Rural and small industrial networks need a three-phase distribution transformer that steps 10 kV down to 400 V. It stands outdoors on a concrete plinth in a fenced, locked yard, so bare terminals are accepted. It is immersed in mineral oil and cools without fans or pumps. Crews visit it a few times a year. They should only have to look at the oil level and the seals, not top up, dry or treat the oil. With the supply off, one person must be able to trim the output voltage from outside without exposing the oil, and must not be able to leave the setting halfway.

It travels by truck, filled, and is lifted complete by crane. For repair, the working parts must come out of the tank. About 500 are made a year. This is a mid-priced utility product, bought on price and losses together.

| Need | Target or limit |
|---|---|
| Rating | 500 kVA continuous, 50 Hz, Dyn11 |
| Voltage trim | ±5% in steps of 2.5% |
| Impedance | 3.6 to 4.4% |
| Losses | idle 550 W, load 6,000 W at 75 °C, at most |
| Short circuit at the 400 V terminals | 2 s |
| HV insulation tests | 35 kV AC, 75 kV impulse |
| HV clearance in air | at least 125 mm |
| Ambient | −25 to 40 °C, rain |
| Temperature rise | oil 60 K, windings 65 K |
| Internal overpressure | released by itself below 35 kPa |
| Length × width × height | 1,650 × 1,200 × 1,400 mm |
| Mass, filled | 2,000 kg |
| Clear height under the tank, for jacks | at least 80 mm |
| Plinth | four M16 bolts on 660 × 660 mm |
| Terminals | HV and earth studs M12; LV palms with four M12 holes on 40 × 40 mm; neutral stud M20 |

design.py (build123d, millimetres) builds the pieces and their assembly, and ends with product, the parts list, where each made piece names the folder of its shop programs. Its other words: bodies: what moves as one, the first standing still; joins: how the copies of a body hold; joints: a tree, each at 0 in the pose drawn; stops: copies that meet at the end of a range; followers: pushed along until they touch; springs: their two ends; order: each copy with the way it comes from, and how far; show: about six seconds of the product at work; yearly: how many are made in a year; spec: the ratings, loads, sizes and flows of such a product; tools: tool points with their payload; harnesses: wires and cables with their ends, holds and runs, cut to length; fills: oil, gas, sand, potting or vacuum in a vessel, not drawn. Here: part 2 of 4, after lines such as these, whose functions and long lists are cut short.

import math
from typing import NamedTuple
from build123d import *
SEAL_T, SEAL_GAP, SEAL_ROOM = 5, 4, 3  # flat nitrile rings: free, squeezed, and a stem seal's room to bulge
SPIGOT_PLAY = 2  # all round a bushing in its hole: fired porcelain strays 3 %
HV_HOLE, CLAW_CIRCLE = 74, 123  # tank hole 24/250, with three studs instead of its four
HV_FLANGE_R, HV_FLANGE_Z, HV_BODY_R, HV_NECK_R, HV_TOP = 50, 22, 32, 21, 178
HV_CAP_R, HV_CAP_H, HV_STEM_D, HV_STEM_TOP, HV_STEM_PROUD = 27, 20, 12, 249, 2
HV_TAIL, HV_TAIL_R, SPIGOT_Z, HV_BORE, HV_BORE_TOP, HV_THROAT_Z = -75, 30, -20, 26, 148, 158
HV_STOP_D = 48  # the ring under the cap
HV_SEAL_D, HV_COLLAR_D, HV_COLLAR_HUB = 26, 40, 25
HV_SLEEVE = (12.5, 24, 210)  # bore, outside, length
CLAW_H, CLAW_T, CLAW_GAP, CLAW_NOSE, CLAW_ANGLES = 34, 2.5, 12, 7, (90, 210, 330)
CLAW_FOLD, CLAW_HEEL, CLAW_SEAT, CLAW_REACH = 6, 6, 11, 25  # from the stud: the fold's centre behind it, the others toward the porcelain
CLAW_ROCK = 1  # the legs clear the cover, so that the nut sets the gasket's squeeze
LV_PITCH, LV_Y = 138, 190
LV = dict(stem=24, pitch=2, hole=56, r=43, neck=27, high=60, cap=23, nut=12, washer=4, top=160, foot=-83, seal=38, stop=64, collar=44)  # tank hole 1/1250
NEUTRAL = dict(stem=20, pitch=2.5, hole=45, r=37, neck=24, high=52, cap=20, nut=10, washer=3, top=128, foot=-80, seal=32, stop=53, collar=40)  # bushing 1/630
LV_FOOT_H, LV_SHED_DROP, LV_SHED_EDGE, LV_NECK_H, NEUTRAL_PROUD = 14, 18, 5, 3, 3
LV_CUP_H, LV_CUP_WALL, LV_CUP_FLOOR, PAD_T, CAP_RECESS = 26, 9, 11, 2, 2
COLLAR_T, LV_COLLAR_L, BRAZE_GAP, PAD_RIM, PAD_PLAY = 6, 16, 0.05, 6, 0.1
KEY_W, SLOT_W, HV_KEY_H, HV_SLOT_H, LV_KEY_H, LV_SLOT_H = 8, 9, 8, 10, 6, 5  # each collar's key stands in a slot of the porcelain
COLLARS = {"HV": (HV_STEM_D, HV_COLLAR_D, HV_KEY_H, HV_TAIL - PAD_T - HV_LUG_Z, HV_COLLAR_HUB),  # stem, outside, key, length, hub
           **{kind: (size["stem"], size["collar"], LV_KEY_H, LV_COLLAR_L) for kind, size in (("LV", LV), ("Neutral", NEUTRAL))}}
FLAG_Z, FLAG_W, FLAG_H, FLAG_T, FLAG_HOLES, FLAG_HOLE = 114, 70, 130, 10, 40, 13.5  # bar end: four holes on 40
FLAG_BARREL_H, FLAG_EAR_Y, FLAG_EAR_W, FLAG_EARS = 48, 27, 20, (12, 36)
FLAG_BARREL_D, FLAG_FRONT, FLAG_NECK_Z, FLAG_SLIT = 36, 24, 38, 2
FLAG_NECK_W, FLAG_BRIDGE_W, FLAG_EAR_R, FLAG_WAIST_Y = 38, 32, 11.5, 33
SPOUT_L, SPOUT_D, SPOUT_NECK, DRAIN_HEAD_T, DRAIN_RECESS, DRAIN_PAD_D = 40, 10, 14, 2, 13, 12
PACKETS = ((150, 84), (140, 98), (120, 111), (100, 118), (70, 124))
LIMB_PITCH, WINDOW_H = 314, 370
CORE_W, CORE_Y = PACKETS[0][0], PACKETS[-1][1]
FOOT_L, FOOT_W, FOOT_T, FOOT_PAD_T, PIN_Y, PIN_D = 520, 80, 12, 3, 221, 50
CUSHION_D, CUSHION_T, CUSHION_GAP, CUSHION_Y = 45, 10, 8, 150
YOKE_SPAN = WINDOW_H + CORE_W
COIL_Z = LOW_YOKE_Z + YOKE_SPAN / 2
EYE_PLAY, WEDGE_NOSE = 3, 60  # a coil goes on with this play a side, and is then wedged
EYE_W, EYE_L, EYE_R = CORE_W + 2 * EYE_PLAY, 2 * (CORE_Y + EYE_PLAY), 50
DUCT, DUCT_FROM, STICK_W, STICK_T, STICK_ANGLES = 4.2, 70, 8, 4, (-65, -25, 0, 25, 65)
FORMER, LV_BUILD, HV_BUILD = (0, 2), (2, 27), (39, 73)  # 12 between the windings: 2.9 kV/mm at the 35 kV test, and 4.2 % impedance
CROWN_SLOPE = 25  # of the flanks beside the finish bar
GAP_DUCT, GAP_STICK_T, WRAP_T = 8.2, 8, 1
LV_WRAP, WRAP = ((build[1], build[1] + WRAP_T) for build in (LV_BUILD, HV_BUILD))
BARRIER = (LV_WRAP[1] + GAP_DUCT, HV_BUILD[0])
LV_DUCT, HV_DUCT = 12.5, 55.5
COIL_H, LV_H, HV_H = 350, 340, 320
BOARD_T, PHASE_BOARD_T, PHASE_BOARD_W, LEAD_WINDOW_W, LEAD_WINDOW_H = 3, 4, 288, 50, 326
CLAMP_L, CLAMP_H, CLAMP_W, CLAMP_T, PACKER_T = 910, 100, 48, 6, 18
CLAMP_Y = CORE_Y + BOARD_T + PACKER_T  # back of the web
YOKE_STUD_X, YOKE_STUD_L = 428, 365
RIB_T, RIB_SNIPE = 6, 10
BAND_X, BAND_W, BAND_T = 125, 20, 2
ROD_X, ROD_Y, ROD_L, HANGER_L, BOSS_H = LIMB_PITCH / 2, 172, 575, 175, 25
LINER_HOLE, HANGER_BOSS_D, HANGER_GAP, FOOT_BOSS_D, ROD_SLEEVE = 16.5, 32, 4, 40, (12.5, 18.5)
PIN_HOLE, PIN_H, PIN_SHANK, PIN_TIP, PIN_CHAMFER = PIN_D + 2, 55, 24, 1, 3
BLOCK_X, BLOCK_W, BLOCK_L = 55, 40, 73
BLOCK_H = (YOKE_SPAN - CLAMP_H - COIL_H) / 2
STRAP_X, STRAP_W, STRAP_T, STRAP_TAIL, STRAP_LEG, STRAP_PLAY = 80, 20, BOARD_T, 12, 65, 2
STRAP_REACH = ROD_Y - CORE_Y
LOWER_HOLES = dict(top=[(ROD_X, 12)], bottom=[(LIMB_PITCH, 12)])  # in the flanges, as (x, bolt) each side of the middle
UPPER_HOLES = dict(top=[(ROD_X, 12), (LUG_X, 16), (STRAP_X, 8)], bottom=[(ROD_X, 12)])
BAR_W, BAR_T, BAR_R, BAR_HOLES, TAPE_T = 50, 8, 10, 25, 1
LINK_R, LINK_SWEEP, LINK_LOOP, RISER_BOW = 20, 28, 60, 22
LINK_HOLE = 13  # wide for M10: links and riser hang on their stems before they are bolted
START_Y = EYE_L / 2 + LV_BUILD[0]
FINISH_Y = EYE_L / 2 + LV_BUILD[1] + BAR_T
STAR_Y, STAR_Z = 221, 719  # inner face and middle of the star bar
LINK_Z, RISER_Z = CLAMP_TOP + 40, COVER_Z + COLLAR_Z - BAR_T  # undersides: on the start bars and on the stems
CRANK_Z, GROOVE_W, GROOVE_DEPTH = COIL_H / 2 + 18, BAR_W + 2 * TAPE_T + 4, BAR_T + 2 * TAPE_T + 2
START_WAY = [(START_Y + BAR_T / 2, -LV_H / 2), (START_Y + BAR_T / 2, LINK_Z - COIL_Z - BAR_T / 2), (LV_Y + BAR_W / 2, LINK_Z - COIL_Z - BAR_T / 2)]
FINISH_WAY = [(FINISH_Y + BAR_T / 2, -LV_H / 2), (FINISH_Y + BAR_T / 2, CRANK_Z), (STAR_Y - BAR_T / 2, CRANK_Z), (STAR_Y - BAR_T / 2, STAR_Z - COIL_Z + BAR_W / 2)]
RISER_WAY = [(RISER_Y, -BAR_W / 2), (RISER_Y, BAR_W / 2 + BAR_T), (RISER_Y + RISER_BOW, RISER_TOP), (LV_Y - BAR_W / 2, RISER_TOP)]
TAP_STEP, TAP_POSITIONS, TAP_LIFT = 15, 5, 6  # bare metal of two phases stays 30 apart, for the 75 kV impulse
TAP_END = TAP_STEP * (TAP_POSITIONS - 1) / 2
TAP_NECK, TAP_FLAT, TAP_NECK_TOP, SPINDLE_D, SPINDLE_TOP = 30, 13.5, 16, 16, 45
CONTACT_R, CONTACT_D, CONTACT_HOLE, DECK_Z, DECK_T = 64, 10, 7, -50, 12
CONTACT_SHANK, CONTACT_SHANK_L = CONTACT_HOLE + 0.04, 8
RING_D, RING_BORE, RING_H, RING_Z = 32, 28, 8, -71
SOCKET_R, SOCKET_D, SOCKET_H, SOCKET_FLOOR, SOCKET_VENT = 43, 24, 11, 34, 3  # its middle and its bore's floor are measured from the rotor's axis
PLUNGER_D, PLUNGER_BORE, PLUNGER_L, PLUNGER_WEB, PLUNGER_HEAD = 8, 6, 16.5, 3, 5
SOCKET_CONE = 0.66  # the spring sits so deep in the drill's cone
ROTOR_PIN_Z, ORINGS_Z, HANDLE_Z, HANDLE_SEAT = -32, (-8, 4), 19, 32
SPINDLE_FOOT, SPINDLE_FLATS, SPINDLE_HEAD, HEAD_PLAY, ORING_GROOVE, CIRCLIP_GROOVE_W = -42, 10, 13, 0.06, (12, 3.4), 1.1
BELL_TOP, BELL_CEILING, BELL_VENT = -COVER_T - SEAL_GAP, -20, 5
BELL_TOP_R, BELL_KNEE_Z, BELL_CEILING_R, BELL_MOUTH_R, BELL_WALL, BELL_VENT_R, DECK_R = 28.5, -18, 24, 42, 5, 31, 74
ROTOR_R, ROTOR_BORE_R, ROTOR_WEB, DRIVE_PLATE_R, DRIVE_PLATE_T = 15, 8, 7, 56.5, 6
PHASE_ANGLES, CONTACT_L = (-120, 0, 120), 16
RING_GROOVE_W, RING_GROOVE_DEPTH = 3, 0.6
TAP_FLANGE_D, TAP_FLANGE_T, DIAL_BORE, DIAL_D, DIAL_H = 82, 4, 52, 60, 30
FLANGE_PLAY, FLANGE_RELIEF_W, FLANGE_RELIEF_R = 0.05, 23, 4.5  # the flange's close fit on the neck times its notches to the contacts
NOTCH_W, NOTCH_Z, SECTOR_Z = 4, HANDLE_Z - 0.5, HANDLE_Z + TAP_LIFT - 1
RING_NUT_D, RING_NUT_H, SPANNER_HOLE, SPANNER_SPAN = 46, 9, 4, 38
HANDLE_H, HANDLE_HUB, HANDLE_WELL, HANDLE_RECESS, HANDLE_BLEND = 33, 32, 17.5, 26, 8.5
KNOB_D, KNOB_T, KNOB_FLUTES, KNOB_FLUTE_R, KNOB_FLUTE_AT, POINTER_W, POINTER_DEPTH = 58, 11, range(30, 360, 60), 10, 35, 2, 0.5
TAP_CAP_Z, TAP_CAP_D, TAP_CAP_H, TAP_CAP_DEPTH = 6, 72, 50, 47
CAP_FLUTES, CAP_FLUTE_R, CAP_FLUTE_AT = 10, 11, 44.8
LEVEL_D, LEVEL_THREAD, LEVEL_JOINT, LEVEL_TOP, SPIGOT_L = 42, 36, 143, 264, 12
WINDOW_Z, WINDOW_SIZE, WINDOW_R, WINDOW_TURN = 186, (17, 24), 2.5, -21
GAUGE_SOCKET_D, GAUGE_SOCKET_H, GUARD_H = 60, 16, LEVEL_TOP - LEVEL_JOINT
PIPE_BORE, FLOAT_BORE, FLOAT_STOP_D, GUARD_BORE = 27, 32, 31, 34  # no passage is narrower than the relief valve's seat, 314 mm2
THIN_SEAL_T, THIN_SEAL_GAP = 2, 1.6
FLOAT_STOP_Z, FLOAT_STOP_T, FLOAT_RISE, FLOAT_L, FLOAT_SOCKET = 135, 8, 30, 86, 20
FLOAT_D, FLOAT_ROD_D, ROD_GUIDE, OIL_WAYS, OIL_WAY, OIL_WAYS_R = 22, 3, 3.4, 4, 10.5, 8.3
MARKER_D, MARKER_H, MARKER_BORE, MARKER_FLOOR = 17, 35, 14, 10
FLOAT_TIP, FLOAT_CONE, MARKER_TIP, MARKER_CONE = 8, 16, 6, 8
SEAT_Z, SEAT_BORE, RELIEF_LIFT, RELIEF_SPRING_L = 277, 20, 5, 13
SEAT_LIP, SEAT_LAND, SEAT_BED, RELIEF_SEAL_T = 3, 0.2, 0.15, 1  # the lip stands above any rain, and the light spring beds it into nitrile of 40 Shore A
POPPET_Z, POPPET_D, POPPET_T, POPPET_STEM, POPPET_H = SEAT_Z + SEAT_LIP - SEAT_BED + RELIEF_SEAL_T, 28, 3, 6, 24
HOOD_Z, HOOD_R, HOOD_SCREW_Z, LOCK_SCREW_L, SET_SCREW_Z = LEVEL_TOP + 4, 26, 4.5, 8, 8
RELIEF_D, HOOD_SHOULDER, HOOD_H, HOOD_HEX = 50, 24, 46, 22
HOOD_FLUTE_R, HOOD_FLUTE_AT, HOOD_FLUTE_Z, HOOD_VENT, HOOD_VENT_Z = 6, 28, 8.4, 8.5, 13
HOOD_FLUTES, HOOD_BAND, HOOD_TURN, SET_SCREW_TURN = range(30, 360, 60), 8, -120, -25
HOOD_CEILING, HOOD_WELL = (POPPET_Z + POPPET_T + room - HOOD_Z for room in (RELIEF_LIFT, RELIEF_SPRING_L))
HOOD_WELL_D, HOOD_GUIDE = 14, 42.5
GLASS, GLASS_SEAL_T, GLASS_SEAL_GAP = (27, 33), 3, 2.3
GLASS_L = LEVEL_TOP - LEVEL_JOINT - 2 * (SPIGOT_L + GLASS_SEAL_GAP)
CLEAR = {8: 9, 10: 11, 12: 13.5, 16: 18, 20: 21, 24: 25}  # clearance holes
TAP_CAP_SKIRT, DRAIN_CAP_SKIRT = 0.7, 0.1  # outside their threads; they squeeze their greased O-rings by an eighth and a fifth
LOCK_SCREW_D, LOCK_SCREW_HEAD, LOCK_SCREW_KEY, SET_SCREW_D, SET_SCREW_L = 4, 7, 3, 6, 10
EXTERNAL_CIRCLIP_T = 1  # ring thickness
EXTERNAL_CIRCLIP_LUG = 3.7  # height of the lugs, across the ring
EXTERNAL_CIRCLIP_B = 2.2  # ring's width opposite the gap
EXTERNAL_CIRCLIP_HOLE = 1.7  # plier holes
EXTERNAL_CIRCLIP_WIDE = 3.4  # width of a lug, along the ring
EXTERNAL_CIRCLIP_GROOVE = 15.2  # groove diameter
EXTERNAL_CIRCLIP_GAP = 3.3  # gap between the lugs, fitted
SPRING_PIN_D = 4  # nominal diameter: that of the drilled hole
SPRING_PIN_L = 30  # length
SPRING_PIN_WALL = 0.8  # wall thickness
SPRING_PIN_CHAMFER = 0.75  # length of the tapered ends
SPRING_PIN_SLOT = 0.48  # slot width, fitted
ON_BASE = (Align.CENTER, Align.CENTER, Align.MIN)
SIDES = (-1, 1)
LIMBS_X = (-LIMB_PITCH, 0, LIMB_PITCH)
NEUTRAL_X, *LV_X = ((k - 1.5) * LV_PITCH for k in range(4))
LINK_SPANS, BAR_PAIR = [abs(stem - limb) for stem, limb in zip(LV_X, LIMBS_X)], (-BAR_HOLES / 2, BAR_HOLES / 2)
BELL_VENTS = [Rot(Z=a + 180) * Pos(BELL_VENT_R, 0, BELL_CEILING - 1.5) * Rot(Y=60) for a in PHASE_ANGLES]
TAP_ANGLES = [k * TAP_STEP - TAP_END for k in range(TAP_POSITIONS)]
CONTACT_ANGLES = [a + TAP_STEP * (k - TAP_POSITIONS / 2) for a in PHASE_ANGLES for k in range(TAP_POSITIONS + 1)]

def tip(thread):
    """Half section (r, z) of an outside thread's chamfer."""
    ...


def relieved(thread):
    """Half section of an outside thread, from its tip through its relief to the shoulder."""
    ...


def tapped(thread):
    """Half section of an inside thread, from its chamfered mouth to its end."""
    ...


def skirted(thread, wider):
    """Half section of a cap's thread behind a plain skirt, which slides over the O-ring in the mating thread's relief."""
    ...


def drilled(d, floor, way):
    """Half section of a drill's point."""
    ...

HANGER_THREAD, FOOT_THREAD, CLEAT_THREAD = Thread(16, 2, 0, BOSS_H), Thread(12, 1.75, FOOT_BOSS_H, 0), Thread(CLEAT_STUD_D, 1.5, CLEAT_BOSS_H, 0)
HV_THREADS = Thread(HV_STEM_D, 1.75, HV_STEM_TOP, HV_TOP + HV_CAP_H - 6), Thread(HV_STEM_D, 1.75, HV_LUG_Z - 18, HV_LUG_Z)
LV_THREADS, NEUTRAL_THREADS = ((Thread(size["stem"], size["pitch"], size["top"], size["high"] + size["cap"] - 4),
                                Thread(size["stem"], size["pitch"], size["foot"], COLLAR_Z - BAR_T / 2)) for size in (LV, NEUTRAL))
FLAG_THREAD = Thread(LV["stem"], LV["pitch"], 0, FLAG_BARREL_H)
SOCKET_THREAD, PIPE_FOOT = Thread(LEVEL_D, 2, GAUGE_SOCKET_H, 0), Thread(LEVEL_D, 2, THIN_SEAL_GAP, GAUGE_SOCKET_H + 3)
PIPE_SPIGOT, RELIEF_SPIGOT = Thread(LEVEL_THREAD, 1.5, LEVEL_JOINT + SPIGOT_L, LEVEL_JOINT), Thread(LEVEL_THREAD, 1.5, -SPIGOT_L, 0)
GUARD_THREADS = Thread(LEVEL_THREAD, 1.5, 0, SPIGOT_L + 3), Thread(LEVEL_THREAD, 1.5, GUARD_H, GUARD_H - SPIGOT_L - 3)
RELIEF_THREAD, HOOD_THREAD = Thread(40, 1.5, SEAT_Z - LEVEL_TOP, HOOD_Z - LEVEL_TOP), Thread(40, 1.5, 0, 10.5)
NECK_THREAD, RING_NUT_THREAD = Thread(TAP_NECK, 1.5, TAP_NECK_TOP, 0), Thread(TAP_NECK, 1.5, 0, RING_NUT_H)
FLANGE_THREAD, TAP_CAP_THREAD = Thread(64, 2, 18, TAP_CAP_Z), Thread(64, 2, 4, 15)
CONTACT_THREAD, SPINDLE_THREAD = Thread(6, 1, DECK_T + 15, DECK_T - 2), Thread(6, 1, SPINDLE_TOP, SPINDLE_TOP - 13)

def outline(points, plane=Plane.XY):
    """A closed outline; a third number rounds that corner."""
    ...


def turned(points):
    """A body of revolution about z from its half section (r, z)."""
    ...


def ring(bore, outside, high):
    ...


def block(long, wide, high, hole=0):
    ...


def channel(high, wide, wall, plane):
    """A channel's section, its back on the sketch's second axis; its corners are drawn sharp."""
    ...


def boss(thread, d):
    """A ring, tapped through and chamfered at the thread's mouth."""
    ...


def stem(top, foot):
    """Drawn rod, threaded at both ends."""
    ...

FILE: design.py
def collar_blank(rod, outside, key, length, hub=0):
    bore, r = rod / 2 + BRAZE_GAP, outside / 2
    step = [(r, -COLLAR_T, 2), (hub / 2, -COLLAR_T)] if hub else []
    seat = (hub or outside) / 2
    return turned([(bore, key), (r, key), *step, (seat, 0.3 - length), (seat - 0.3, -length), (bore, -length)])


def collar(kind):
    """Silver-brazed on the stem, it draws up under the porcelain, and its key stops the stem turning. Its lower face takes the lead or link."""
    _, outside, key, *_ = COLLARS[kind]
    with BuildPart() as keyed:
        add(collar_blank(*COLLARS[kind]))
        with GridLocations(0, outside + KEY_W, 1, 2):
            Box(outside, outside, key, align=ON_BASE, mode=Mode.SUBTRACT)
    return keyed.part


def pad_opening(kind):
    """It passes a stem and its collar's key."""
    rod, outside, *_ = COLLARS[kind]
    r, end, half = rod / 2 + PAD_PLAY, outside / 2 + PAD_PLAY, KEY_W / 2 + PAD_PLAY
    peak = r * math.sqrt(2)
    side = [(end, half), (peak - half, half), (0, peak, r), (half - peak, half), (-end, half)]
    return side + [(-x, -y, *radius) for x, y, *radius in side]


def make_stem_pad(kind):
    """Between collar and porcelain."""
    with BuildPart() as pad:
        Cylinder(COLLARS[kind][1] / 2 + PAD_RIM, PAD_T, align=ON_BASE)
        extrude(outline(pad_opening(kind)), PAD_T, dir=(0, 0, 1), mode=Mode.SUBTRACT)
    return pad.part


def make_hv_stem():
    return stem(*HV_THREADS)


def make_hv_stem_sleeve():
    """A paper tube that insulates the stem where it passes the cover, and centres it."""
    return ring(*HV_SLEEVE)


def make_hv_collar():
    return collar("HV")


def claw_side():
    """A leg's edge from its heel round the nose to the top, measured from the stud."""
    return [(CLAW_FOLD + CLAW_GAP / 2, 0), (-CLAW_HEEL, CLAW_ROCK, 1.5), (-CLAW_HEEL, HV_FLANGE_Z, 8), (-CLAW_REACH, HV_FLANGE_Z, 1.5),
            (-CLAW_REACH, HV_FLANGE_Z + CLAW_NOSE, 2), (-CLAW_SEAT, CLAW_H, 4)]


def make_claw():
    """Folded round its stud; the fold stands on the cover and both noses, toward -x, press the porcelain's flange."""
    outer = CLAW_GAP / 2 + CLAW_T
    with BuildPart() as claw:
        with BuildSketch():
            with Locations((CLAW_FOLD, 0)):
                for half, mode in ((outer, Mode.ADD), (CLAW_GAP / 2, Mode.SUBTRACT)):
                    Circle(half, mode=mode)
                    Rectangle(CLAW_FOLD + CLAW_REACH, 2 * half, align=(Align.MAX, Align.CENTER), mode=mode)
        extrude(amount=CLAW_H)
        extrude(outline([*claw_side(), (CLAW_REACH, CLAW_H), (CLAW_REACH, 0)], Plane.XZ), 2 * outer, both=True, mode=Mode.INTERSECT)
    return claw.part


def make_lv_porcelain(size=LV):
    r, neck, high, bore, spigot = size["r"], size["neck"], size["high"], size["stem"] / 2 + 1, size["hole"] / 2 - SPIGOT_PLAY
    shed = high - LV_SHED_DROP
    return turned([(bore, SPIGOT_Z), (spigot, SPIGOT_Z, 2), (spigot, SEAL_GAP), (r - 1, SEAL_GAP, 2), (r - 1, LV_FOOT_H, 5), (neck + 2, shed, 2), (r, shed, 2),
                   (r, shed + LV_SHED_EDGE, 3), (neck - 1, high - LV_NECK_H, 2), (neck - 1, high, 1), (bore, high)])


def make_lv_cap(size=LV):
    neck, bore, recess = size["neck"], size["stem"] / 2 + 1, size["seal"] / 2 + SEAL_ROOM
    return turned([(bore, CAP_RECESS), (recess, CAP_RECESS), (recess, 0), (neck, 0, 1.5), (neck, size["cap"], 3), (bore, size["cap"])])


def make_lv_cup(size=LV):
    """The inner porcelain, drawn up against the cover; its slot keys the stem."""
    bore, socket = size["stem"] / 2 + 0.5, size["hole"] / 2
    r = socket + LV_CUP_WALL
    with BuildPart() as cup:
        add(turned([(bore, 0), (r, 0, 4), (r, LV_CUP_H, 1), (socket, LV_CUP_H), (socket, LV_CUP_FLOOR, 1), (bore, LV_CUP_FLOOR)]))
        Box(3 * r, SLOT_W, LV_SLOT_H, align=ON_BASE, mode=Mode.SUBTRACT)
    return cup.part


def make_lv_stem():
    return stem(*LV_THREADS)


def make_lv_collar():
    return collar("LV")


def make_neutral_porcelain():
    return make_lv_porcelain(NEUTRAL)


def make_neutral_cap():
    return make_lv_cap(NEUTRAL)


def make_neutral_cup():
    return make_lv_cup(NEUTRAL)


def make_neutral_stem():
    return stem(*NEUTRAL_THREADS)


def make_neutral_collar():
    return collar("Neutral")


def flag_casting(stock=0):
    """Barrel, ears and palm; the palm's contact face is cast with stock."""
    half, neck, shoulder = FLAG_W / 2, FLAG_NECK_W / 2, FLAG_H - FLAG_W
    with BuildPart() as casting:
        Cylinder(FLAG_BARREL_D / 2, FLAG_BARREL_H, align=ON_BASE)
        with BuildSketch(Plane.YZ) as ears:
            Rectangle(FLAG_WAIST_Y, FLAG_BARREL_H, align=Align.MIN)
            with Locations([(FLAG_EAR_Y, z) for z in FLAG_EARS]):
                Circle(FLAG_EAR_R)
            fillet(ears.vertices().filter_by_position(Axis.Y, FLAG_EARS[0] + 1, FLAG_EARS[1] - 1), 2)
        extrude(amount=FLAG_EAR_W / 2, both=True)
        fillet(casting.edges().filter_by(Axis.Z).filter_by_position(Axis.Y, 1, FLAG_BARREL_D / 2), 3)
        side = [(neck, FLAG_NECK_Z), (neck, shoulder - 4, 4), (half, shoulder, 2), (half, FLAG_H, 2)]
        palm = outline(side + [(-x, *rest) for x, *rest in reversed(side)], Plane.XZ.offset(FLAG_FRONT + stock))
        extrude(palm, FLAG_T + stock, dir=(0, 1, 0))
        back, root = FLAG_T - FLAG_FRONT, FLAG_BRIDGE_W / 2
        bridge = outline([(-neck, back), (neck, back), (root, 0), (-root, 0)], Plane.XY.offset(FLAG_NECK_Z))
        extrude(bridge, FLAG_BARREL_H - FLAG_NECK_Z, dir=(0, 0, 1))
        fillet([e for e in casting.edges().filter_by(GeomType.CIRCLE) if math.isclose(e.center().Z, FLAG_NECK_Z)], 1.5)
        fillet(casting.edges().filter_by(Axis.X).sort_by_distance((0, back, FLAG_BARREL_H))[0], 1.5)
    return casting.part


def make_flag():
    """A slit barrel, screwed on the stem and pinched by two bolts, carries the four-hole palm."""
    with BuildPart() as flag:
        add(flag_casting())
        Cylinder(FLAG_THREAD.d / 2, FLAG_BARREL_H, align=ON_BASE, mode=Mode.SUBTRACT)
        Box(FLAG_SLIT, 2 * FLAG_EAR_Y, FLAG_BARREL_H, align=(Align.CENTER, Align.MIN, Align.MIN), mode=Mode.SUBTRACT)
        with Locations([Pos(0, FLAG_EAR_Y, z) * Rot(Y=90) for z in FLAG_EARS]):
            Hole(CLEAR[8] / 2)
        with Locations(Pos(Z=FLAG_H - FLAG_W / 2) * Rot(X=90)):
            with GridLocations(FLAG_HOLES, FLAG_HOLES, 2, 2):
                Hole(FLAG_HOLE / 2)
    return flag.part


# Flat rings cut from sheet: bore, outside, thickness
RUBBER_RINGS = {
    "HV gasket": (HV_HOLE - 2, 2 * HV_FLANGE_R - 2, SEAL_T), "HV stem seal": (HV_STEM_D, HV_SEAL_D, SEAL_T),
    "LV gasket": (LV["stop"], 2 * LV["r"] - 6, SEAL_T), "LV stem seal": (LV["stem"], LV["seal"], SEAL_T),
    "Neutral gasket": (NEUTRAL["stop"], 2 * NEUTRAL["r"] - 6, SEAL_T), "Neutral stem seal": (NEUTRAL["stem"], NEUTRAL["seal"], SEAL_T),
    "Tap gasket": (TAP_NECK + 1, 2 * BELL_TOP_R - 1, SEAL_T), "Gauge gasket": (FLOAT_BORE, PIPE_FOOT.neck, THIN_SEAL_T), "Glass seal": (*GLASS, GLASS_SEAL_T),
    "Relief seal": (SEAT_BORE - 6, POPPET_D - 2, RELIEF_SEAL_T), "Drain pad": (0, DRAIN_PAD_D, THIN_SEAL_T), "Foot cushion": (0, CUSHION_D, CUSHION_T),
}
BOARD_RINGS = {
    "LV cup pad": (LV["hole"] - 2 * SPIGOT_PLAY + 1, LV["hole"] + 2 * LV_CUP_WALL, PAD_T),
    "Neutral cup pad": (NEUTRAL["hole"] - 2 * SPIGOT_PLAY + 1, NEUTRAL["hole"] + 2 * LV_CUP_WALL, PAD_T),
}
# Hard rings lie round the stem seals and inside the LV gaskets. The stem's nut is drawn down until they bear (8 kN on LV),
# so each seal is squeezed by a fifth whatever its area
STOP_RINGS = {
    "HV seal stop": (HV_SEAL_D + 2 * SEAL_ROOM, HV_STOP_D, SEAL_GAP - CAP_RECESS),
    "LV seal stop": (LV["seal"] + 2 * SEAL_ROOM, 2 * LV["neck"] - 2, SEAL_GAP - CAP_RECESS),
    "Neutral seal stop": (NEUTRAL["seal"] + 2 * SEAL_ROOM, 2 * NEUTRAL["neck"] - 2, SEAL_GAP - CAP_RECESS),
    "LV gasket stop": (LV["hole"] - 2, LV["stop"], SEAL_GAP),
    "Neutral gasket stop": (NEUTRAL["hole"] - 2, NEUTRAL["stop"], SEAL_GAP),
}


def make_flat_ring(name):
    return ring(*(RUBBER_RINGS | BOARD_RINGS | STOP_RINGS)[name])


# ---------------------------------------------------------------- oil level gauge and relief valve


def make_gauge_socket():
    with BuildPart() as socket:
        add(boss(SOCKET_THREAD, GAUGE_SOCKET_D))
        with Locations(Pos(GAUGE_SOCKET_D / 2, 0, SET_SCREW_Z) * Rot(Y=90)):
            Hole(SET_SCREW_D / 2, GAUGE_SOCKET_D / 4)
    return socket.part


def make_gauge_pipe():
    r, bore, room, seat, step = LEVEL_D / 2, PIPE_BORE / 2, FLOAT_BORE / 2, FLOAT_STOP_D / 2, FLOAT_STOP_Z - FLOAT_STOP_T
    return turned([*relieved(PIPE_SPIGOT), (r - 1, LEVEL_JOINT), (r, LEVEL_JOINT - 1), *tip(PIPE_FOOT)[::-1], (room, PIPE_FOOT.start),
                   (room, step), (seat, step), (seat, FLOAT_STOP_Z), (bore, FLOAT_STOP_Z), (bore, PIPE_SPIGOT.start)])


def gauge_guard_blank():
    r, bore = LEVEL_D / 2, GUARD_BORE / 2
    foot, head = ([*tapped(t), (t.core / 2, t.end), (t.core / 2, t.end + 2 * t.lead), (bore, t.end + 3 * t.lead)] for t in GUARD_THREADS)
    return turned([*foot, *head[::-1], (r, GUARD_H), (r, 1), (r - 1, 0)])


def make_gauge_guard():
    with BuildPart() as guard:
        add(gauge_guard_blank())
        for plane in (Plane.XZ, Plane.YZ):
            with BuildSketch(plane):
                with Locations((0, WINDOW_Z - LEVEL_JOINT)):
                    RectangleRounded(*WINDOW_SIZE, WINDOW_R)
            extrude(amount=LEVEL_D, both=True, mode=Mode.SUBTRACT)
    return guard.part


def make_sight_glass():
    return ring(*GLASS, GLASS_L)


def float_stop_blank():
    r, guide = FLOAT_STOP_D / 2 + 0.03, ROD_GUIDE / 2
    return turned([(guide, 0), (r, 0), (r, FLOAT_STOP_T - 1), (r - 0.6, FLOAT_STOP_T), (guide, FLOAT_STOP_T)])


def make_float_stop():
    """Knurled, and pressed up against the step in the pipe; it guides the rod and lets oil and gas by."""
    with BuildPart() as stop:
        add(float_stop_blank())
        with PolarLocations(OIL_WAYS_R, OIL_WAYS):
            Hole(OIL_WAY / 2)
    return stop.part


def make_float():
    """Closed-cell nitrile; its cone leaves the stop's oil ways open."""
    r, hole, floor = FLOAT_D / 2, FLOAT_ROD_D / 2 + 0.05, FLOAT_L - FLOAT_SOCKET
    return turned([(0, 0), (r, 0, 4), (r, FLOAT_L - FLOAT_CONE, 3), (FLOAT_TIP / 2, FLOAT_L), (hole, FLOAT_L), (hole, floor), (0, floor)])


def make_float_rod():
    """Its top is knurled for the marker."""
    return ring(0, FLOAT_ROD_D, FLOAT_SOCKET + FLOAT_RISE + FLOAT_STOP_T + MARKER_FLOOR)


def make_level_marker():
    r, bore, hole = MARKER_D / 2, MARKER_BORE / 2, FLOAT_ROD_D / 2 - 0.05
    return turned([(hole, 0), (MARKER_TIP / 2, 0), (r, MARKER_CONE), (r, MARKER_H), (bore, MARKER_H), (bore, MARKER_FLOOR), (hole, MARKER_FLOOR)])


def make_relief_body():
    """Screwed into the guard, it presses the glass on its seals; the lip on its top is the valve's seat."""
    r, bore, top = RELIEF_D / 2, SEAT_BORE / 2, RELIEF_THREAD.start
    return turned([(bore, RELIEF_SPIGOT.start), *relieved(RELIEF_SPIGOT), (r - 1, 0), (r, 1), (r, RELIEF_THREAD.end), *relieved(RELIEF_THREAD)[::-1],
                   (bore + SEAT_LAND + SEAT_LIP, top), (bore + SEAT_LAND, top + SEAT_LIP), (bore, top + SEAT_LIP)])


def relief_hood_blank():
    core, well, guide, head = HOOD_THREAD.core / 2, HOOD_WELL_D / 2, POPPET_STEM / 2, HOOD_HEX / 2
    return turned([*tapped(HOOD_THREAD), (core, HOOD_THREAD.end), (core, HOOD_CEILING), (well, HOOD_CEILING), (well, HOOD_WELL), (guide, HOOD_WELL),
                   (guide, HOOD_GUIDE), *drilled(POPPET_STEM - 0.2, HOOD_GUIDE + 0.5, 1), (0, HOOD_H), (head - 0.1, HOOD_H), (head + 2, HOOD_H - 1.5),
                   (head + 2, HOOD_SHOULDER), (HOOD_R - 2, HOOD_SHOULDER, 2), (HOOD_R, HOOD_BAND), (HOOD_R, 0)])


def make_relief_hood():
    """Its top guides the poppet and seats the spring; gas leaves through the holes in its flutes, which reach below the body's top and drain it."""
    with BuildPart() as hood:
        add(relief_hood_blank())
        with BuildSketch(Plane.XY.offset(HOOD_SHOULDER)):
            Circle(HOOD_HEX)
            RegularPolygon(HOOD_HEX / 2, 6, major_radius=False, mode=Mode.SUBTRACT)
        extrude(amount=HOOD_H, mode=Mode.SUBTRACT)
        with Locations([Rot(Z=a) * Pos(HOOD_FLUTE_AT, 0, HOOD_FLUTE_Z) for a in HOOD_FLUTES]):
            Cylinder(HOOD_FLUTE_R, HOOD_H, align=ON_BASE, mode=Mode.SUBTRACT)
        with Locations([Rot(Z=a) * Pos(Z=HOOD_VENT_Z) * Rot(Y=90) for a in HOOD_FLUTES if a < 180]):
            Hole(HOOD_VENT / 2)
        with Locations(Pos(HOOD_R, 0, HOOD_SCREW_Z) * Rot(Y=90)):
            Hole(LOCK_SCREW_D / 2, HOOD_R / 2)
    return hood.part


def make_relief_poppet():
    r, guide, top = POPPET_D / 2, POPPET_STEM / 2 - 0.05, POPPET_H
    return turned([(0, 0), (r, 0), (r, POPPET_T - 0.5), (r - 0.5, POPPET_T), (guide, POPPET_T), (guide, top - 0.5), (guide - 0.5, top), (0, top)])


# ---------------------------------------------------------------- tap changer


def tap_bell(neck):
    """A bell under the cover, with that half section of its neck: a flat keys the neck, and its rim is the deck for the fixed contacts."""
    lean = (TAP_NECK_TOP + 2 - BELL_TOP) * math.tan(math.radians(0.6))
    with BuildPart() as bell:
        add(turned([*neck, (BELL_CEILING_R, BELL_CEILING, 2), (BELL_MOUTH_R, DECK_Z - 2, 2), (BELL_MOUTH_R + 1, DECK_Z - DECK_T), (DECK_R + 1, DECK_Z - DECK_T),
                    (DECK_R, DECK_Z, 1), (BELL_MOUTH_R + BELL_WALL, DECK_Z, 2), (BELL_TOP_R + 0.5, BELL_KNEE_Z, 3), (BELL_TOP_R, BELL_TOP)]))
        flat = [(-TAP_FLAT, BELL_TOP), (lean - TAP_FLAT, TAP_NECK_TOP + 2), (-TAP_NECK, TAP_NECK_TOP + 2), (-TAP_NECK, BELL_TOP)]
        extrude(outline(flat, Plane.XZ), TAP_NECK, both=True, mode=Mode.SUBTRACT)
    return bell.part


def make_tap_base():
    bore = SPINDLE_D / 2
    with BuildPart() as base:
        add(tap_bell([(TAP_NECK / 2, BELL_TOP), *tip(NECK_THREAD)[::-1], (bore, TAP_NECK_TOP), (bore, BELL_CEILING + 2), (bore + 1, BELL_CEILING)]))
        with Locations([Rot(Z=a) * Pos(CONTACT_R, 0) for a in CONTACT_ANGLES]):
            Hole(CONTACT_HOLE / 2)
        with Locations(BELL_VENTS):
            Cylinder(BELL_VENT / 2, 16, mode=Mode.SUBTRACT)  # they let the air out of the bell when the tank is filled
    return base.part


def make_fixed_contact():
    """Its knurled shank is pressed into the deck, and doesn't turn with the nuts."""
    r, stud, shank = CONTACT_D / 2, CONTACT_THREAD.d / 2, CONTACT_SHANK / 2
    return turned([(0, CONTACT_THREAD.start), *tip(CONTACT_THREAD), (stud, CONTACT_SHANK_L), (shank, CONTACT_SHANK_L - 1), (shank, 0),
                   (r, 0), (r, -CONTACT_L, 2), (0, -CONTACT_L)])


def tap_rotor_moulding():
    """Insulating shaft and drive plate, with a round socket inside each contact ring, which guides the plunger up to its nose."""
    plate, top = RING_Z - RING_H / 2 - 0.2, BELL_CEILING - 0.2
    foot, web = plate - DRIVE_PLATE_T, SPINDLE_FOOT - ROTOR_WEB
    with BuildPart() as rotor:
        add(turned([(0, SPINDLE_FOOT), (SPINDLE_D / 2, SPINDLE_FOOT), (SPINDLE_D / 2 + 0.2, top), (ROTOR_R, top), (ROTOR_R + 1, plate, 2),
                    (DRIVE_PLATE_R, plate), (DRIVE_PLATE_R + 0.5, foot), (ROTOR_BORE_R + 1, foot), (ROTOR_BORE_R, web, 2), (0, web)]))
        with BuildSketch(Plane.XY.offset(plate)):
            with PolarLocations(SOCKET_R, len(PHASE_ANGLES)):
                Circle(SOCKET_D / 2)
        extrude(amount=SOCKET_H, taper=0.6)
    return rotor.part


def make_tap_rotor():
    guide = turned([*drilled(PLUNGER_D, SOCKET_CONE, -1), (0, SOCKET_D), (PLUNGER_D / 2, SOCKET_D)])
    with BuildPart() as rotor:
        add(tap_rotor_moulding())
        with Locations([Rot(Z=a) * Pos(SOCKET_FLOOR, 0, RING_Z) * Rot(Y=90) for a in PHASE_ANGLES]):
            add(guide, mode=Mode.SUBTRACT)
            Cylinder(SOCKET_VENT / 2, SOCKET_D / 2, mode=Mode.SUBTRACT)
        with Locations(Pos(Z=ROTOR_PIN_Z) * Rot(X=90)):
            Hole(SPRING_PIN_D / 2)
    return rotor.part


def make_contact_ring():
    """It rolls over the fixed contacts and settles between two; the plunger's lip runs in its groove."""
    r, bore, half, groove, lip = RING_D / 2, RING_BORE / 2, RING_H / 2, RING_BORE / 2 + RING_GROOVE_DEPTH, RING_GROOVE_W / 2
    return turned([(bore, -half), (r, -half, 0.8), (r, half, 0.8), (bore, half), (bore, lip), (groove, lip), (groove, -lip), (bore, -lip)])


def make_contact_plunger():
    """Hollow, with its spring inside: 18 of it are guided, and its nose stands out by 4."""
    r, bore, nose, lip = PLUNGER_D / 2 - 0.05, PLUNGER_BORE / 2, PLUNGER_HEAD + RING_GROOVE_DEPTH, RING_GROOVE_W / 2 - 0.2
    return turned([(0, 0), (bore, 0), (bore, -PLUNGER_L), (r - 0.3, -PLUNGER_L), (r, 0.3 - PLUNGER_L), (r, PLUNGER_WEB - 0.5), (r - 0.5, PLUNGER_WEB),
                   (lip, PLUNGER_WEB), (lip, nose, 1), (0, nose)])


def handle_eye(play=0):
    """With play taken off it, the section of the spindle's head."""
    with BuildSketch() as sketch:
        Circle(SPINDLE_HEAD / 2 - play)
        Rectangle(SPINDLE_D, SPINDLE_FLATS - 2 * play, mode=Mode.INTERSECT)
        fillet([v for v in sketch.vertices() if abs(v.Y) > 1], 1.8)
    return sketch.sketch


def tap_spindle_blank():
    r, head = SPINDLE_D / 2 - 0.05, SPINDLE_HEAD / 2 - HEAD_PLAY
    with BuildPart() as spindle:
        add(turned([(0, SPINDLE_FOOT), (r - 1, SPINDLE_FOOT), (r, SPINDLE_FOOT + 1), (r, HANDLE_Z - 0.8), (r - 0.4, HANDLE_Z), (head, HANDLE_Z),
                    (head, SPINDLE_TOP - 0.5), (head - 0.5, SPINDLE_TOP), *tapped(SPINDLE_THREAD), (SPINDLE_THREAD.core / 2, SPINDLE_THREAD.end),
                    *drilled(SPINDLE_THREAD.core, SPINDLE_THREAD.end + 4 * SPINDLE_THREAD.lead, -1)]))
        with Locations([(0, 0, z - ORING_GROOVE[1] / 2) for z in ORINGS_Z]):
            add(ring(ORING_GROOVE[0], 2 * SPINDLE_D, ORING_GROOVE[1]), mode=Mode.SUBTRACT)
        with Locations((0, 0, TAP_NECK_TOP)):
            add(ring(EXTERNAL_CIRCLIP_GROOVE, 2 * SPINDLE_D, CIRCLIP_GROOVE_W), mode=Mode.SUBTRACT)  # DIN 471 groove
    return spindle.part


def make_tap_spindle():
    with BuildPart() as spindle:
        add(tap_spindle_blank())
        with BuildSketch(Plane.XY.offset(HANDLE_Z)):
            Circle(SPINDLE_D)
            add(handle_eye(HEAD_PLAY), mode=Mode.SUBTRACT)
        extrude(amount=SPINDLE_TOP, mode=Mode.SUBTRACT)
        with Locations(Pos(Z=ROTOR_PIN_Z) * Rot(X=90)):
            Hole(SPRING_PIN_D / 2)
    return spindle.part


def make_spindle_circlip():
    inner = EXTERNAL_CIRCLIP_GROOVE / 2  # it sits on the groove's floor
    across = EXTERNAL_CIRCLIP_GAP / 2 + EXTERNAL_CIRCLIP_WIDE / 2  # from the middle to a plier hole
    with BuildPart() as ring:
        with BuildSketch() as flat:
            with Locations((0, 0.2 * EXTERNAL_CIRCLIP_B)):
                Circle(inner + 0.8 * EXTERNAL_CIRCLIP_B)  # off centre: the ring thins towards its lugs
            with Locations((-across, -0.6 * inner), (across, -0.6 * inner)):
                Rectangle(EXTERNAL_CIRCLIP_WIDE, inner + EXTERNAL_CIRCLIP_LUG, align=(Align.CENTER, Align.MAX))
            Circle(inner + EXTERNAL_CIRCLIP_LUG, mode=Mode.INTERSECT)
            Circle(inner, mode=Mode.SUBTRACT)
            Rectangle(EXTERNAL_CIRCLIP_GAP, inner + 2 * EXTERNAL_CIRCLIP_LUG, align=(Align.CENTER, Align.MAX), mode=Mode.SUBTRACT)
            fillet(flat.vertices(), 0.15 * EXTERNAL_CIRCLIP_B)
            down = math.sqrt((inner + EXTERNAL_CIRCLIP_LUG - EXTERNAL_CIRCLIP_HOLE) ** 2 - across**2)
            with Locations((-across, -down), (across, -down)):
                Circle(EXTERNAL_CIRCLIP_HOLE / 2, mode=Mode.SUBTRACT)  # for the pliers
        extrude(amount=EXTERNAL_CIRCLIP_T)
    return ring.part


def make_rotor_pin():
    with BuildPart() as pin:
        with Locations((0, 0, -SPRING_PIN_L / 2)):
            Cylinder(SPRING_PIN_D / 2, SPRING_PIN_L)
            chamfer(pin.edges().filter_by(GeomType.CIRCLE), SPRING_PIN_CHAMFER, 0.5 * SPRING_PIN_WALL)
            Cylinder(SPRING_PIN_D / 2 - SPRING_PIN_WALL, SPRING_PIN_L, mode=Mode.SUBTRACT)
        with Locations((0, -SPRING_PIN_D / 2, -SPRING_PIN_L / 2)):
            Box(SPRING_PIN_SLOT, SPRING_PIN_D, SPRING_PIN_L, mode=Mode.SUBTRACT)
    return pin.part


def tap_flange_blank():
    r, dial, bore, hole = TAP_FLANGE_D / 2, DIAL_D / 2, DIAL_BORE / 2, TAP_FLAT - 1
    return turned([(hole, 0), (r, 0), (r, TAP_CAP_Z, 2), *relieved(FLANGE_THREAD)[::-1], (dial, FLANGE_THREAD.start + 0.5), (dial, DIAL_H - 0.5),
                   (dial - 0.5, DIAL_H), (bore, DIAL_H), (bore, TAP_FLANGE_T), (hole, TAP_FLANGE_T)])

def flange_hole():
    """Fits the neck and its flat, toward -x; the corners are relieved for the cutter, so that the whole flat bears."""
    with BuildSketch() as sketch:
        Circle(TAP_NECK / 2 + FLANGE_PLAY)
        with Locations((-TAP_FLAT, 0)):
            Rectangle(TAP_NECK, TAP_NECK, align=(Align.MAX, Align.CENTER), mode=Mode.SUBTRACT)
            RectangleRounded(TAP_FLAT, FLANGE_RELIEF_W, FLANGE_RELIEF_R, align=(Align.MIN, Align.CENTER))
    return sketch.sketch


def make_tap_flange():
    """Keyed on the neck. Its wall has a notch for each position, and stands higher beyond the last ones as end stops."""
    reach = DIAL_D * math.tan(math.radians(TAP_END))
    with BuildPart() as flange:
        add(tap_flange_blank())
        extrude(flange_hole(), TAP_FLANGE_T, mode=Mode.SUBTRACT)
        with Locations([Rot(Z=a) * Pos(DIAL_BORE / 2, 0, NOTCH_Z) for a in TAP_ANGLES]):
            Box(12, NOTCH_W, DIAL_H, align=ON_BASE, mode=Mode.SUBTRACT)
        extrude(outline([(0, 0), (DIAL_D, -reach), (DIAL_D, reach)], Plane.XY.offset(SECTOR_Z)), DIAL_H, dir=(0, 0, 1), mode=Mode.SUBTRACT)
    return flange.part


def make_tap_ring_nut():
    with BuildPart() as nut:
        add(boss(RING_NUT_THREAD, RING_NUT_D))
        with PolarLocations(SPANNER_SPAN / 2, 2, 90):
            Hole(SPANNER_HOLE / 2)  # for a pin spanner
    return nut.part


def handle_outline():
    """The hub and its latch blade, which runs out past the knob's edge."""
    with BuildSketch() as plan:
        Circle(HANDLE_HUB / 2)
        Rectangle(DIAL_D / 2, NOTCH_W - 0.2, align=(Align.MIN, Align.CENTER))
        fillet(plan.vertices().filter_by_position(Axis.X, 0, HANDLE_HUB / 2), HANDLE_BLEND)
    return plan.sketch


def tap_handle_blank():
    r, eye, well, recess = KNOB_D / 2, SPINDLE_FLATS / 2 - 0.25, HANDLE_WELL / 2, HANDLE_RECESS / 2
    seat, stop = HANDLE_SEAT - HANDLE_Z, SPINDLE_TOP - TAP_LIFT - HANDLE_Z
    return turned([(eye, 0), (r, 0), (r, HANDLE_H, 1.5), (recess, HANDLE_H), (recess, stop), (well, stop), (well, seat), (eye, seat)])


def make_tap_handle():
    """A fluted knob that is lifted and turned; the blade under it is the latch. It fills the cap, which screws home only when the blade lies in a notch."""
    with BuildPart() as handle:
        add(tap_handle_blank())
        with BuildSketch():
            Circle(KNOB_D)
            add(handle_outline(), mode=Mode.SUBTRACT)
        extrude(amount=HANDLE_H - KNOB_T, mode=Mode.SUBTRACT)
        extrude(handle_eye(), HANDLE_H, mode=Mode.SUBTRACT)
        with Locations([Rot(Z=a) * Pos(KNOB_FLUTE_AT) for a in KNOB_FLUTES]):
            Hole(KNOB_FLUTE_R)
        with Locations((0, 0, HANDLE_H)):
            Box(KNOB_D, POINTER_W, POINTER_DEPTH, align=(Align.MIN, Align.CENTER, Align.MAX), mode=Mode.SUBTRACT)
    return handle.part


def tap_cap_blank():
    r, bore = TAP_CAP_D / 2, TAP_CAP_THREAD.core / 2
    return turned([*skirted(TAP_CAP_THREAD, TAP_CAP_SKIRT), (bore, TAP_CAP_THREAD.end), (bore, TAP_CAP_DEPTH), (0, TAP_CAP_DEPTH),
                   (0, TAP_CAP_H), (r - 1, TAP_CAP_H, 5), (r, 0)])


def make_tap_cap():
    with BuildPart() as cap:
        add(tap_cap_blank())
        with PolarLocations(CAP_FLUTE_AT, CAP_FLUTES):
            Cylinder(CAP_FLUTE_R, TAP_CAP_H, align=ON_BASE, mode=Mode.SUBTRACT)
    return cap.part


# ---------------------------------------------------------------- core and clamps


def stacked(shape):
    """Packets of mitred laminations; shape gives a packet's outline from its half width. Step-lap joints are drawn as plain mitres."""
    with BuildPart() as stack:
        for width, depth in PACKETS:
            extrude(outline(shape(width / 2), Plane.XZ), depth, both=True)
    return stack.part


def make_outer_limb():
    end = YOKE_SPAN / 2
    return stacked(lambda h: [(-h, h - end), (h, -h - end), (h, end + h), (-h, end - h)])


def make_centre_limb():
    end = YOKE_SPAN / 2
    return stacked(lambda h: [(0, -end), (h, h - end), (h, end - h), (0, end), (-h, end - h), (-h, h - end)])


def make_yoke():
    end = LIMB_PITCH
    return stacked(lambda h: [(-end - h, -h), (end + h, -h), (end - h, h), (h, h), (0, 0), (-h, h), (h - end, h)])


def yoke_clamp(top, bottom):
    """A channel along x, open toward +y."""
    with BuildPart() as clamp:
        extrude(channel(CLAMP_H, CLAMP_W, CLAMP_T, Plane.YZ), CLAMP_L / 2, both=True)
        with Locations([Pos(s * YOKE_STUD_X) * Rot(X=90) for s in SIDES]):
            Hole(CLEAR[16] / 2)
        for z, holes in ((CLAMP_H / 2 - CLAMP_T, top), (-CLAMP_H / 2, bottom)):
            for x, bolt in holes:
                with Locations([(s * x, ROD_Y - CLAMP_Y, z) for s in SIDES]):
                    Cylinder(CLEAR[bolt] / 2, CLAMP_T, align=ON_BASE, mode=Mode.SUBTRACT)
    return clamp.part


def make_lower_clamp():
    return yoke_clamp(**LOWER_HOLES)


def make_upper_clamp():
    return yoke_clamp(**UPPER_HOLES)


def make_clamp_rib():
    """It props the channel's flanges by the tie rods and hangers; its sniped corners pass oil."""
    with BuildPart() as rib:
        with BuildSketch(Plane.YZ) as plate:
            Rectangle(CLAMP_W - CLAMP_T, CLAMP_H - 2 * CLAMP_T, align=(Align.MIN, Align.CENTER))
            chamfer(plate.vertices().group_by(Axis.X)[0], RIB_SNIPE)
        extrude(amount=RIB_T / 2, both=True)
    return rib.part


def yoke_liner(thick):
    """As long as the clamp, and hung on its two studs."""
    with BuildPart() as liner:
        Box(CLAMP_L, thick, CLAMP_H, align=(Align.CENTER, Align.MIN, Align.CENTER))
        with Locations([Pos(s * YOKE_STUD_X) * Rot(X=90) for s in SIDES]):
            Hole(LINER_HOLE / 2)
    return liner.part


def make_yoke_board():
    """Its notch takes the core's earth strap."""
    with BuildPart() as board:
        add(yoke_liner(BOARD_T))
        with Locations((-STRAP_X, 0, CLAMP_H / 2)):
            Box(STRAP_W + STRAP_PLAY, 2 * BOARD_T, STRAP_LEG, align=(Align.CENTER, Align.CENTER, Align.MAX), mode=Mode.SUBTRACT)
    return board.part


def make_yoke_packer():
    """Between yoke and clamp; its grooves pass oil and the LV start bars."""
    with BuildPart() as packer:
        add(yoke_liner(PACKER_T))
        with Locations([(x, 0) for x in LIMBS_X]):
            Box(GROOVE_W, 2 * GROOVE_DEPTH, CLAMP_H, mode=Mode.SUBTRACT)
    return packer.part


def make_foot():
    with BuildPart() as foot:
        Box(FOOT_W, FOOT_L, FOOT_T, align=ON_BASE)
        with GridLocations(0, 2 * PIN_Y, 1, 2):
            Hole(PIN_HOLE / 2)
    return foot.part


def make_foot_boss():
    return boss(FOOT_THREAD, FOOT_BOSS_D)


def make_foot_pad():
    return block(FOOT_W, 2 * CORE_Y, FOOT_PAD_T)


def make_step_block():
    """It fills the yoke's steps toward +y, so that every packet bears on a foot or under a band."""
    with BuildPart() as steps:
        with Locations((0, CORE_Y)):
            for (_, riser), (width, _) in zip(PACKETS, PACKETS[1:]):
                Box(FOOT_W, CORE_Y - riser, (CORE_W - width) / 2, align=(Align.CENTER, Align.MAX, Align.MIN))
    return steps.part


def make_yoke_band():
    """Resin glass tape, wound tight round the yoke and both its clamps: it presses the middle joint, which the end studs don't reach."""
    side = [(CORE_Y, CORE_W / 2 + BOARD_T), (CLAMP_Y + CLAMP_W, CLAMP_H / 2), (CLAMP_Y + CLAMP_W, -CLAMP_H / 2), (PACKETS[0][1], -CORE_W / 2)]
    inside = outline(side[::-1] + [(-y, z) for y, z in side])
    with BuildPart() as band:
        with BuildSketch(Plane.YZ):
            add(inside)
            offset(amount=BAND_T)
            add(inside, mode=Mode.SUBTRACT)
        extrude(amount=BAND_W / 2, both=True)
    return band.part


def make_coil_block():
    return block(BLOCK_W, BLOCK_L, BLOCK_H)


def make_window_board():
    return block(LIMB_PITCH - EYE_W, 2 * CORE_Y, BOARD_T)


def coil_wedge(wide):
    """Glued and driven down between limb and former, its bevelled nose first; the limb lies toward -x."""
    nose = EYE_PLAY * math.tan(math.radians(WEDGE_NOSE))
    with BuildPart() as wedge:
        extrude(outline([(0, 0), (EYE_PLAY, nose), (EYE_PLAY, COIL_H), (0, COIL_H)], Plane.XZ), wide / 2, both=True)
    return wedge.part


def make_limb_liner():
    """On the laminations' cut edges."""
    return coil_wedge(EYE_L - 2 * EYE_R)


def make_limb_packing():
    """On the limb's outermost packets."""
    return coil_wedge(EYE_W - 2 * EYE_R)


def make_phase_barrier():
    return block(PHASE_BOARD_T, PHASE_BOARD_W, COIL_H)


def make_rod_sleeve():
    return ring(*ROD_SLEEVE, YOKE_SPAN - CLAMP_H - 0.3)


def make_core_earth_strap():
    """The core's one earth: the clamp squeezes its leg against the yoke's bared outer lamination."""
    inner = STRAP_REACH - STRAP_T
    with BuildPart() as strap:
        extrude(outline([(-STRAP_TAIL, 0), (STRAP_REACH, 0, 2 * STRAP_T), (STRAP_REACH, STRAP_LEG), (inner, STRAP_LEG), (inner, STRAP_T, STRAP_T),
                         (-STRAP_TAIL, STRAP_T)], Plane.YZ), STRAP_W / 2, both=True)
        Hole(CLEAR[8] / 2)
    return strap.part


# ---------------------------------------------------------------- coils


def coil_outline(out, bars):
    """So far outside the eye. The whole LV end stands out by the start bar; the finish bar raises only a crown on it, and so widens the leakage gap nowhere else."""
    half, end, radius = EYE_W / 2 + out, EYE_L / 2 + out, EYE_R + out
    side = [(half, -end, radius), (half, end + bars * BAR_T, radius)]
    if bars == 2:
        slope = math.radians(CROWN_SLOPE)
        drop = radius * (1 - math.tan(math.pi / 4 - slope / 2))
        side[1:] = [(half, end + BAR_T - drop, radius), (half - (BAR_T + drop) / math.tan(slope), end + bars * BAR_T, out - LV_BUILD[1])]
    return outline(side + [(-x, *rest) for x, *rest in reversed(side)])


def oval(build, bars, fills=False):
    """A shell round the eye; on the LV side it stands out by the lead bars that lie under it. One that fills is thicker there by the next bar."""
    with BuildSketch() as sketch:
        add(coil_outline(build[1], bars + fills))
        add(coil_outline(build[0], bars), mode=Mode.SUBTRACT)
    return sketch.sketch


def bar_bed(build, bars, bar_y):
    """A paper shell with filler strips wound in on both sides of a lead bar, so that what is wound next bears all round."""
    with BuildPart() as bed:
        extrude(oval(build, bars, fills=True), COIL_H / 2, both=True)
        with Locations((0, bar_y + BAR_T / 2)):
            Box(BAR_W, BAR_T, COIL_H, mode=Mode.SUBTRACT)
    return bed.part


def wound(build, high, bars, duct=None):
    """A wound shell; its cooling ducts run round both ends, clear of the yokes. Turns and layer paper are drawn as one body."""
    with BuildPart() as shell:
        extrude(oval(build, bars), high / 2, both=True)
        if duct:
            with BuildSketch():
                add(oval((duct, duct + DUCT), bars))
                Rectangle(LIMB_PITCH, 2 * DUCT_FROM, mode=Mode.SUBTRACT)
            extrude(amount=high / 2, both=True, mode=Mode.SUBTRACT)
    return shell.part


def make_lv_former():
    return bar_bed(FORMER, 0, START_Y)


def make_lv_winding():
    return wound(LV_BUILD, LV_H, 1, LV_DUCT)


def make_lv_end_ring():
    return wound(LV_BUILD, (COIL_H - LV_H) / 2, 1, LV_DUCT)


def make_lv_wrap():
    """It covers the foil and the finish bar's edges toward the HV coil, and carries the main gap's sticks."""
    return bar_bed(LV_WRAP, 1, FINISH_Y)


def make_main_barrier():
    return wound(BARRIER, COIL_H, 2)


def make_hv_winding():
    return wound(HV_BUILD, HV_H, 2, HV_DUCT)


def make_hv_end_ring():
    """The start of the innermost layer comes out through the notch, and crosses the other layers on top of the ring."""
    with BuildPart() as end:
        add(wound(HV_BUILD, (COIL_H - HV_H) / 2, 2, HV_DUCT))
        Box(LEAD_WINDOW_W, EYE_L / 2 + HV_DUCT + DUCT / 2, COIL_H, align=(Align.CENTER, Align.MAX, Align.CENTER), mode=Mode.SUBTRACT)
    return end.part


def make_coil_wrap():
    with BuildPart() as wrap:
        add(wound(WRAP, COIL_H, 2))
        Box(LEAD_WINDOW_W, EYE_L, LEAD_WINDOW_H, align=(Align.CENTER, Align.MAX, Align.CENTER), mode=Mode.SUBTRACT)  # the taps and the finish leave the outer layer here
    return wrap.part


def make_duct_stick():
    return block(STICK_T, STICK_W, COIL_H)


def make_gap_stick():
    return block(GAP_STICK_T, STICK_W, COIL_H)


# ---------------------------------------------------------------- bars and cleat


def bent_bar(way, radius=BAR_R + BAR_T / 2):
    with BuildPart() as bar:
        with BuildLine(Plane.YZ) as middle:
            FilletPolyline(way, radius=radius)
        with BuildSketch(Plane((0, *way[0]), x_dir=(1, 0, 0), z_dir=Vector(0, *way[1]) - Vector(0, *way[0]))):
            Rectangle(BAR_W, BAR_T)
        sweep(path=middle.line)
    return bar.part


def make_start_bar():
    """Welded along the foil's inner edge; it rises beside the yoke and folds outward under its link."""
    with BuildPart() as bar:
        add(bent_bar(START_WAY))
        with Locations([(x, LV_Y) for x in BAR_PAIR]):
            Hole(CLEAR[10] / 2)
    return bar.part


def make_bar_tape():
    """Lapped round the start bar where it passes yoke and clamp."""
    with BuildPart() as tape:
        with BuildSketch(Plane.XY.offset(COIL_H / 2)):
            RectangleRounded(BAR_W + 2 * TAPE_T, BAR_T + 2 * TAPE_T, TAPE_T)
            Rectangle(BAR_W, BAR_T, mode=Mode.SUBTRACT)
        extrude(amount=LINK_Z - BAR_T - BAR_R - COIL_Z - COIL_H / 2)
    return tape.part


def make_finish_bar():
    """Welded along the foil's outer edge; it is cranked round the clamp to the star bar."""
    with BuildPart() as bar:
        add(bent_bar(FINISH_WAY))
        with Locations([Pos(x, STAR_Y, STAR_Z - COIL_Z) * Rot(X=90) for x in BAR_PAIR]):
            Hole(CLEAR[10] / 2)
    return bar.part


def make_star_bar():
    with BuildPart() as bar:
        Box(2 * LIMB_PITCH + BAR_W, BAR_T, BAR_W, align=(Align.CENTER, Align.MIN, Align.CENTER))
        with Locations([Pos(joint + x) * Rot(X=90) for joint in (*LIMBS_X, NEUTRAL_X) for x in BAR_PAIR]):
            Hole(CLEAR[10] / 2)
    return bar.part


def make_neutral_riser():
    """It bows out between star bar and stem. Its foils are drawn as one body."""
    with BuildPart() as bar:
        add(bent_bar(RISER_WAY, LINK_R))
        with Locations([Pos(x, STAR_Y) * Rot(X=90) for x in BAR_PAIR]):
            Hole(LINK_HOLE / 2)
        with Locations((0, LV_Y)):
            Hole(CLEAR[NEUTRAL["stem"]] / 2)
    return bar.part
